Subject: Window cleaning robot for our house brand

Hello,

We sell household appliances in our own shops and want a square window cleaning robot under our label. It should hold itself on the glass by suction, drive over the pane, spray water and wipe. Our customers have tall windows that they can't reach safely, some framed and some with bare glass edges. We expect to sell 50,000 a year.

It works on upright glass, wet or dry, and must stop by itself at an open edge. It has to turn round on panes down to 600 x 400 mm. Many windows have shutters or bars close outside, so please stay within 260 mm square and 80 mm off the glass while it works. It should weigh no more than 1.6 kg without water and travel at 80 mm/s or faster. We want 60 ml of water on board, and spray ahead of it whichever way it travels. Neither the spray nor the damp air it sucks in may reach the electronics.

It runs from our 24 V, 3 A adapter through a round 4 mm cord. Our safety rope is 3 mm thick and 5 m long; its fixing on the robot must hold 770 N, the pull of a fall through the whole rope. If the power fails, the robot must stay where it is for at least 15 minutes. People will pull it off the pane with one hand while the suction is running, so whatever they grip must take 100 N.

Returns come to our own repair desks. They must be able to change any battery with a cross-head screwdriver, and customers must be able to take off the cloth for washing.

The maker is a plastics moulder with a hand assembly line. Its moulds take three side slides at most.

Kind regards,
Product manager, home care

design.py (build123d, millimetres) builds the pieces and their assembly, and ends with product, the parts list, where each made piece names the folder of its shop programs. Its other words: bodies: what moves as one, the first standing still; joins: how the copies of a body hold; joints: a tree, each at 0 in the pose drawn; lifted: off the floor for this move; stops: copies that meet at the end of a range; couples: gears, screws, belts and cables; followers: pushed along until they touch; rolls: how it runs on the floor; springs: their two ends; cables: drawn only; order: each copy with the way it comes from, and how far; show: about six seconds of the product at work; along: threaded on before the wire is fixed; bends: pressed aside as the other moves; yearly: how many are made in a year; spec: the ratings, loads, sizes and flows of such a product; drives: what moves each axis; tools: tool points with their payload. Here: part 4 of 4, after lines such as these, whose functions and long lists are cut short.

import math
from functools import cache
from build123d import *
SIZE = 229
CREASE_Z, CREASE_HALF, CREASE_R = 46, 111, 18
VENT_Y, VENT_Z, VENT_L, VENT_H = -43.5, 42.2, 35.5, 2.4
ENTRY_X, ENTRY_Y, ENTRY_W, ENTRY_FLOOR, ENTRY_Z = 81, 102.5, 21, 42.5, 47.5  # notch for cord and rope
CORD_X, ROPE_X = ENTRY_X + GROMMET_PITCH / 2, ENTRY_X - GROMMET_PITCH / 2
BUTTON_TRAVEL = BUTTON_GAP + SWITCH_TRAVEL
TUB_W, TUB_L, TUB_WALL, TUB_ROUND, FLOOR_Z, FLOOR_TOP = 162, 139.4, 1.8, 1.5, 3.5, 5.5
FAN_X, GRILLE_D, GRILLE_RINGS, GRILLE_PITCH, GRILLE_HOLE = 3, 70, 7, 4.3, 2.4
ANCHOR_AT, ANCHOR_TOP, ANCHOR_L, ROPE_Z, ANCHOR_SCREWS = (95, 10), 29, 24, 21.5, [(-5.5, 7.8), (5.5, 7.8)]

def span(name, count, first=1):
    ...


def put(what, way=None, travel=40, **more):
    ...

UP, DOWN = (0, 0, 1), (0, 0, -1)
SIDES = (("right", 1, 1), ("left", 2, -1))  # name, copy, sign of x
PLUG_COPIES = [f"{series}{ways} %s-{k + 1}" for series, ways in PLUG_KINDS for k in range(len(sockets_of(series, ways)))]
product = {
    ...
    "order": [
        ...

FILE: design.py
        {"group": "top", "steps": [
            {"group": "strap", "steps": [put("Strap-1"), put(span("Stitching", 2), in_place="threaded")]},
            {"group": "handle", "steps": [put("Front mount-1"), put(["Window-1", "Button-1"], DOWN, 15), put("@strap", DOWN, 15), put("Rear mount-1", UP, 15)]},
            {"group": "button board", "steps": [put("Button board-1"), put(["Switch body-1", "Switch stem-1"], UP, 10)]},
            put("Top shell-1"), put("@handle", UP, 15), put(span("Mount screw", 6), DOWN, 60),
            put("Button spring-1", DOWN, 60), put("@button board", DOWN, 60), put(span("Button board screw", 2), DOWN, 60),
            put(["Speaker-1", "Right duct floor-1", "Left duct floor-1"], DOWN, 60), put(span("Duct gasket", 2), DOWN, 60), put("Grommet-1", (0, -1, 0), 15)]},
        # Cord and rope come through the top's grommet before they get plug, plate and stop; the top stands beside the chassis until all leads are plugged in.
        put(["Battery-1", "Cord clip-1", "Rope plate-1"], UP), put(["Battery pad-1", *span("Clip screw", 2), *span("Anchor screw", 2), "Rope stop-1"], UP, 20),
        put([name % "plug" for name in PLUG_COPIES], UP, 15),
        put("@top", UP, 60), put(span("Shell screw", 8), DOWN), put(span("Plate spring", 4), DOWN, 25),
        {"group": "plate", "steps": [put("Cloth plate-1"), put("Plate seal-1", UP, 15)]},
        put("@plate", DOWN, 25), put(span("Washer", 4), DOWN, 15), put(span("Plate screw", 4), DOWN, 25),
        {"group": "cloth", "steps": [put("Cloth-1"), *[put([f"Loop tape-{k}", f"Hook tape-{k}"], UP, 5) for k in range(1, 5)]]}, put("@cloth", DOWN, 15),  # the cloth places the hook tape
        put(["Tank lid-1", "Service cap-1"], DOWN, 15),
    ],
    "show": [
        {"move": {"button": BUTTON_TRAVEL}, "seconds": 0.3}, {"move": {"button": 0, "fan": 720}, "seconds": 0.7},
        {"move": {"roll": 250, "fan": 4320}, "seconds": 2.5, "steady": True}, {"move": {"roll": 0, "fan": 7920}, "seconds": 2.5, "steady": True},
    ],
    "spec": {
        "size": [SIZE, SIZE, 69], "grams": 1400, "volts": 24, "watts": 72,
        "loads": [{"on": "Strap-1", "newtons": 100, "way": [0, 0, 1]},  # pulled off the pane with the fan running
                  {"on": "Rope plate-1", "newtons": 770, "way": [round(v, 3) for v in (Vector(ROPE_X, ENTRY_Y, ENTRY_Z) - Vector(*ANCHOR_AT, ROPE_Z)).normalized()],
                   "at": [*ANCHOR_AT, ROPE_Z]}],  # a fall through the whole 5 m of rope
        "flows": [{"of": "air", "bar": 0.028, "in": [FAN_X + GRILLE_PITCH, 0, FLOOR_TOP - 1], "out": [s * (CREASE_HALF - 1), VENT_Y, VENT_Z], "bore": 2} for _, _, s in SIDES],
    },
}
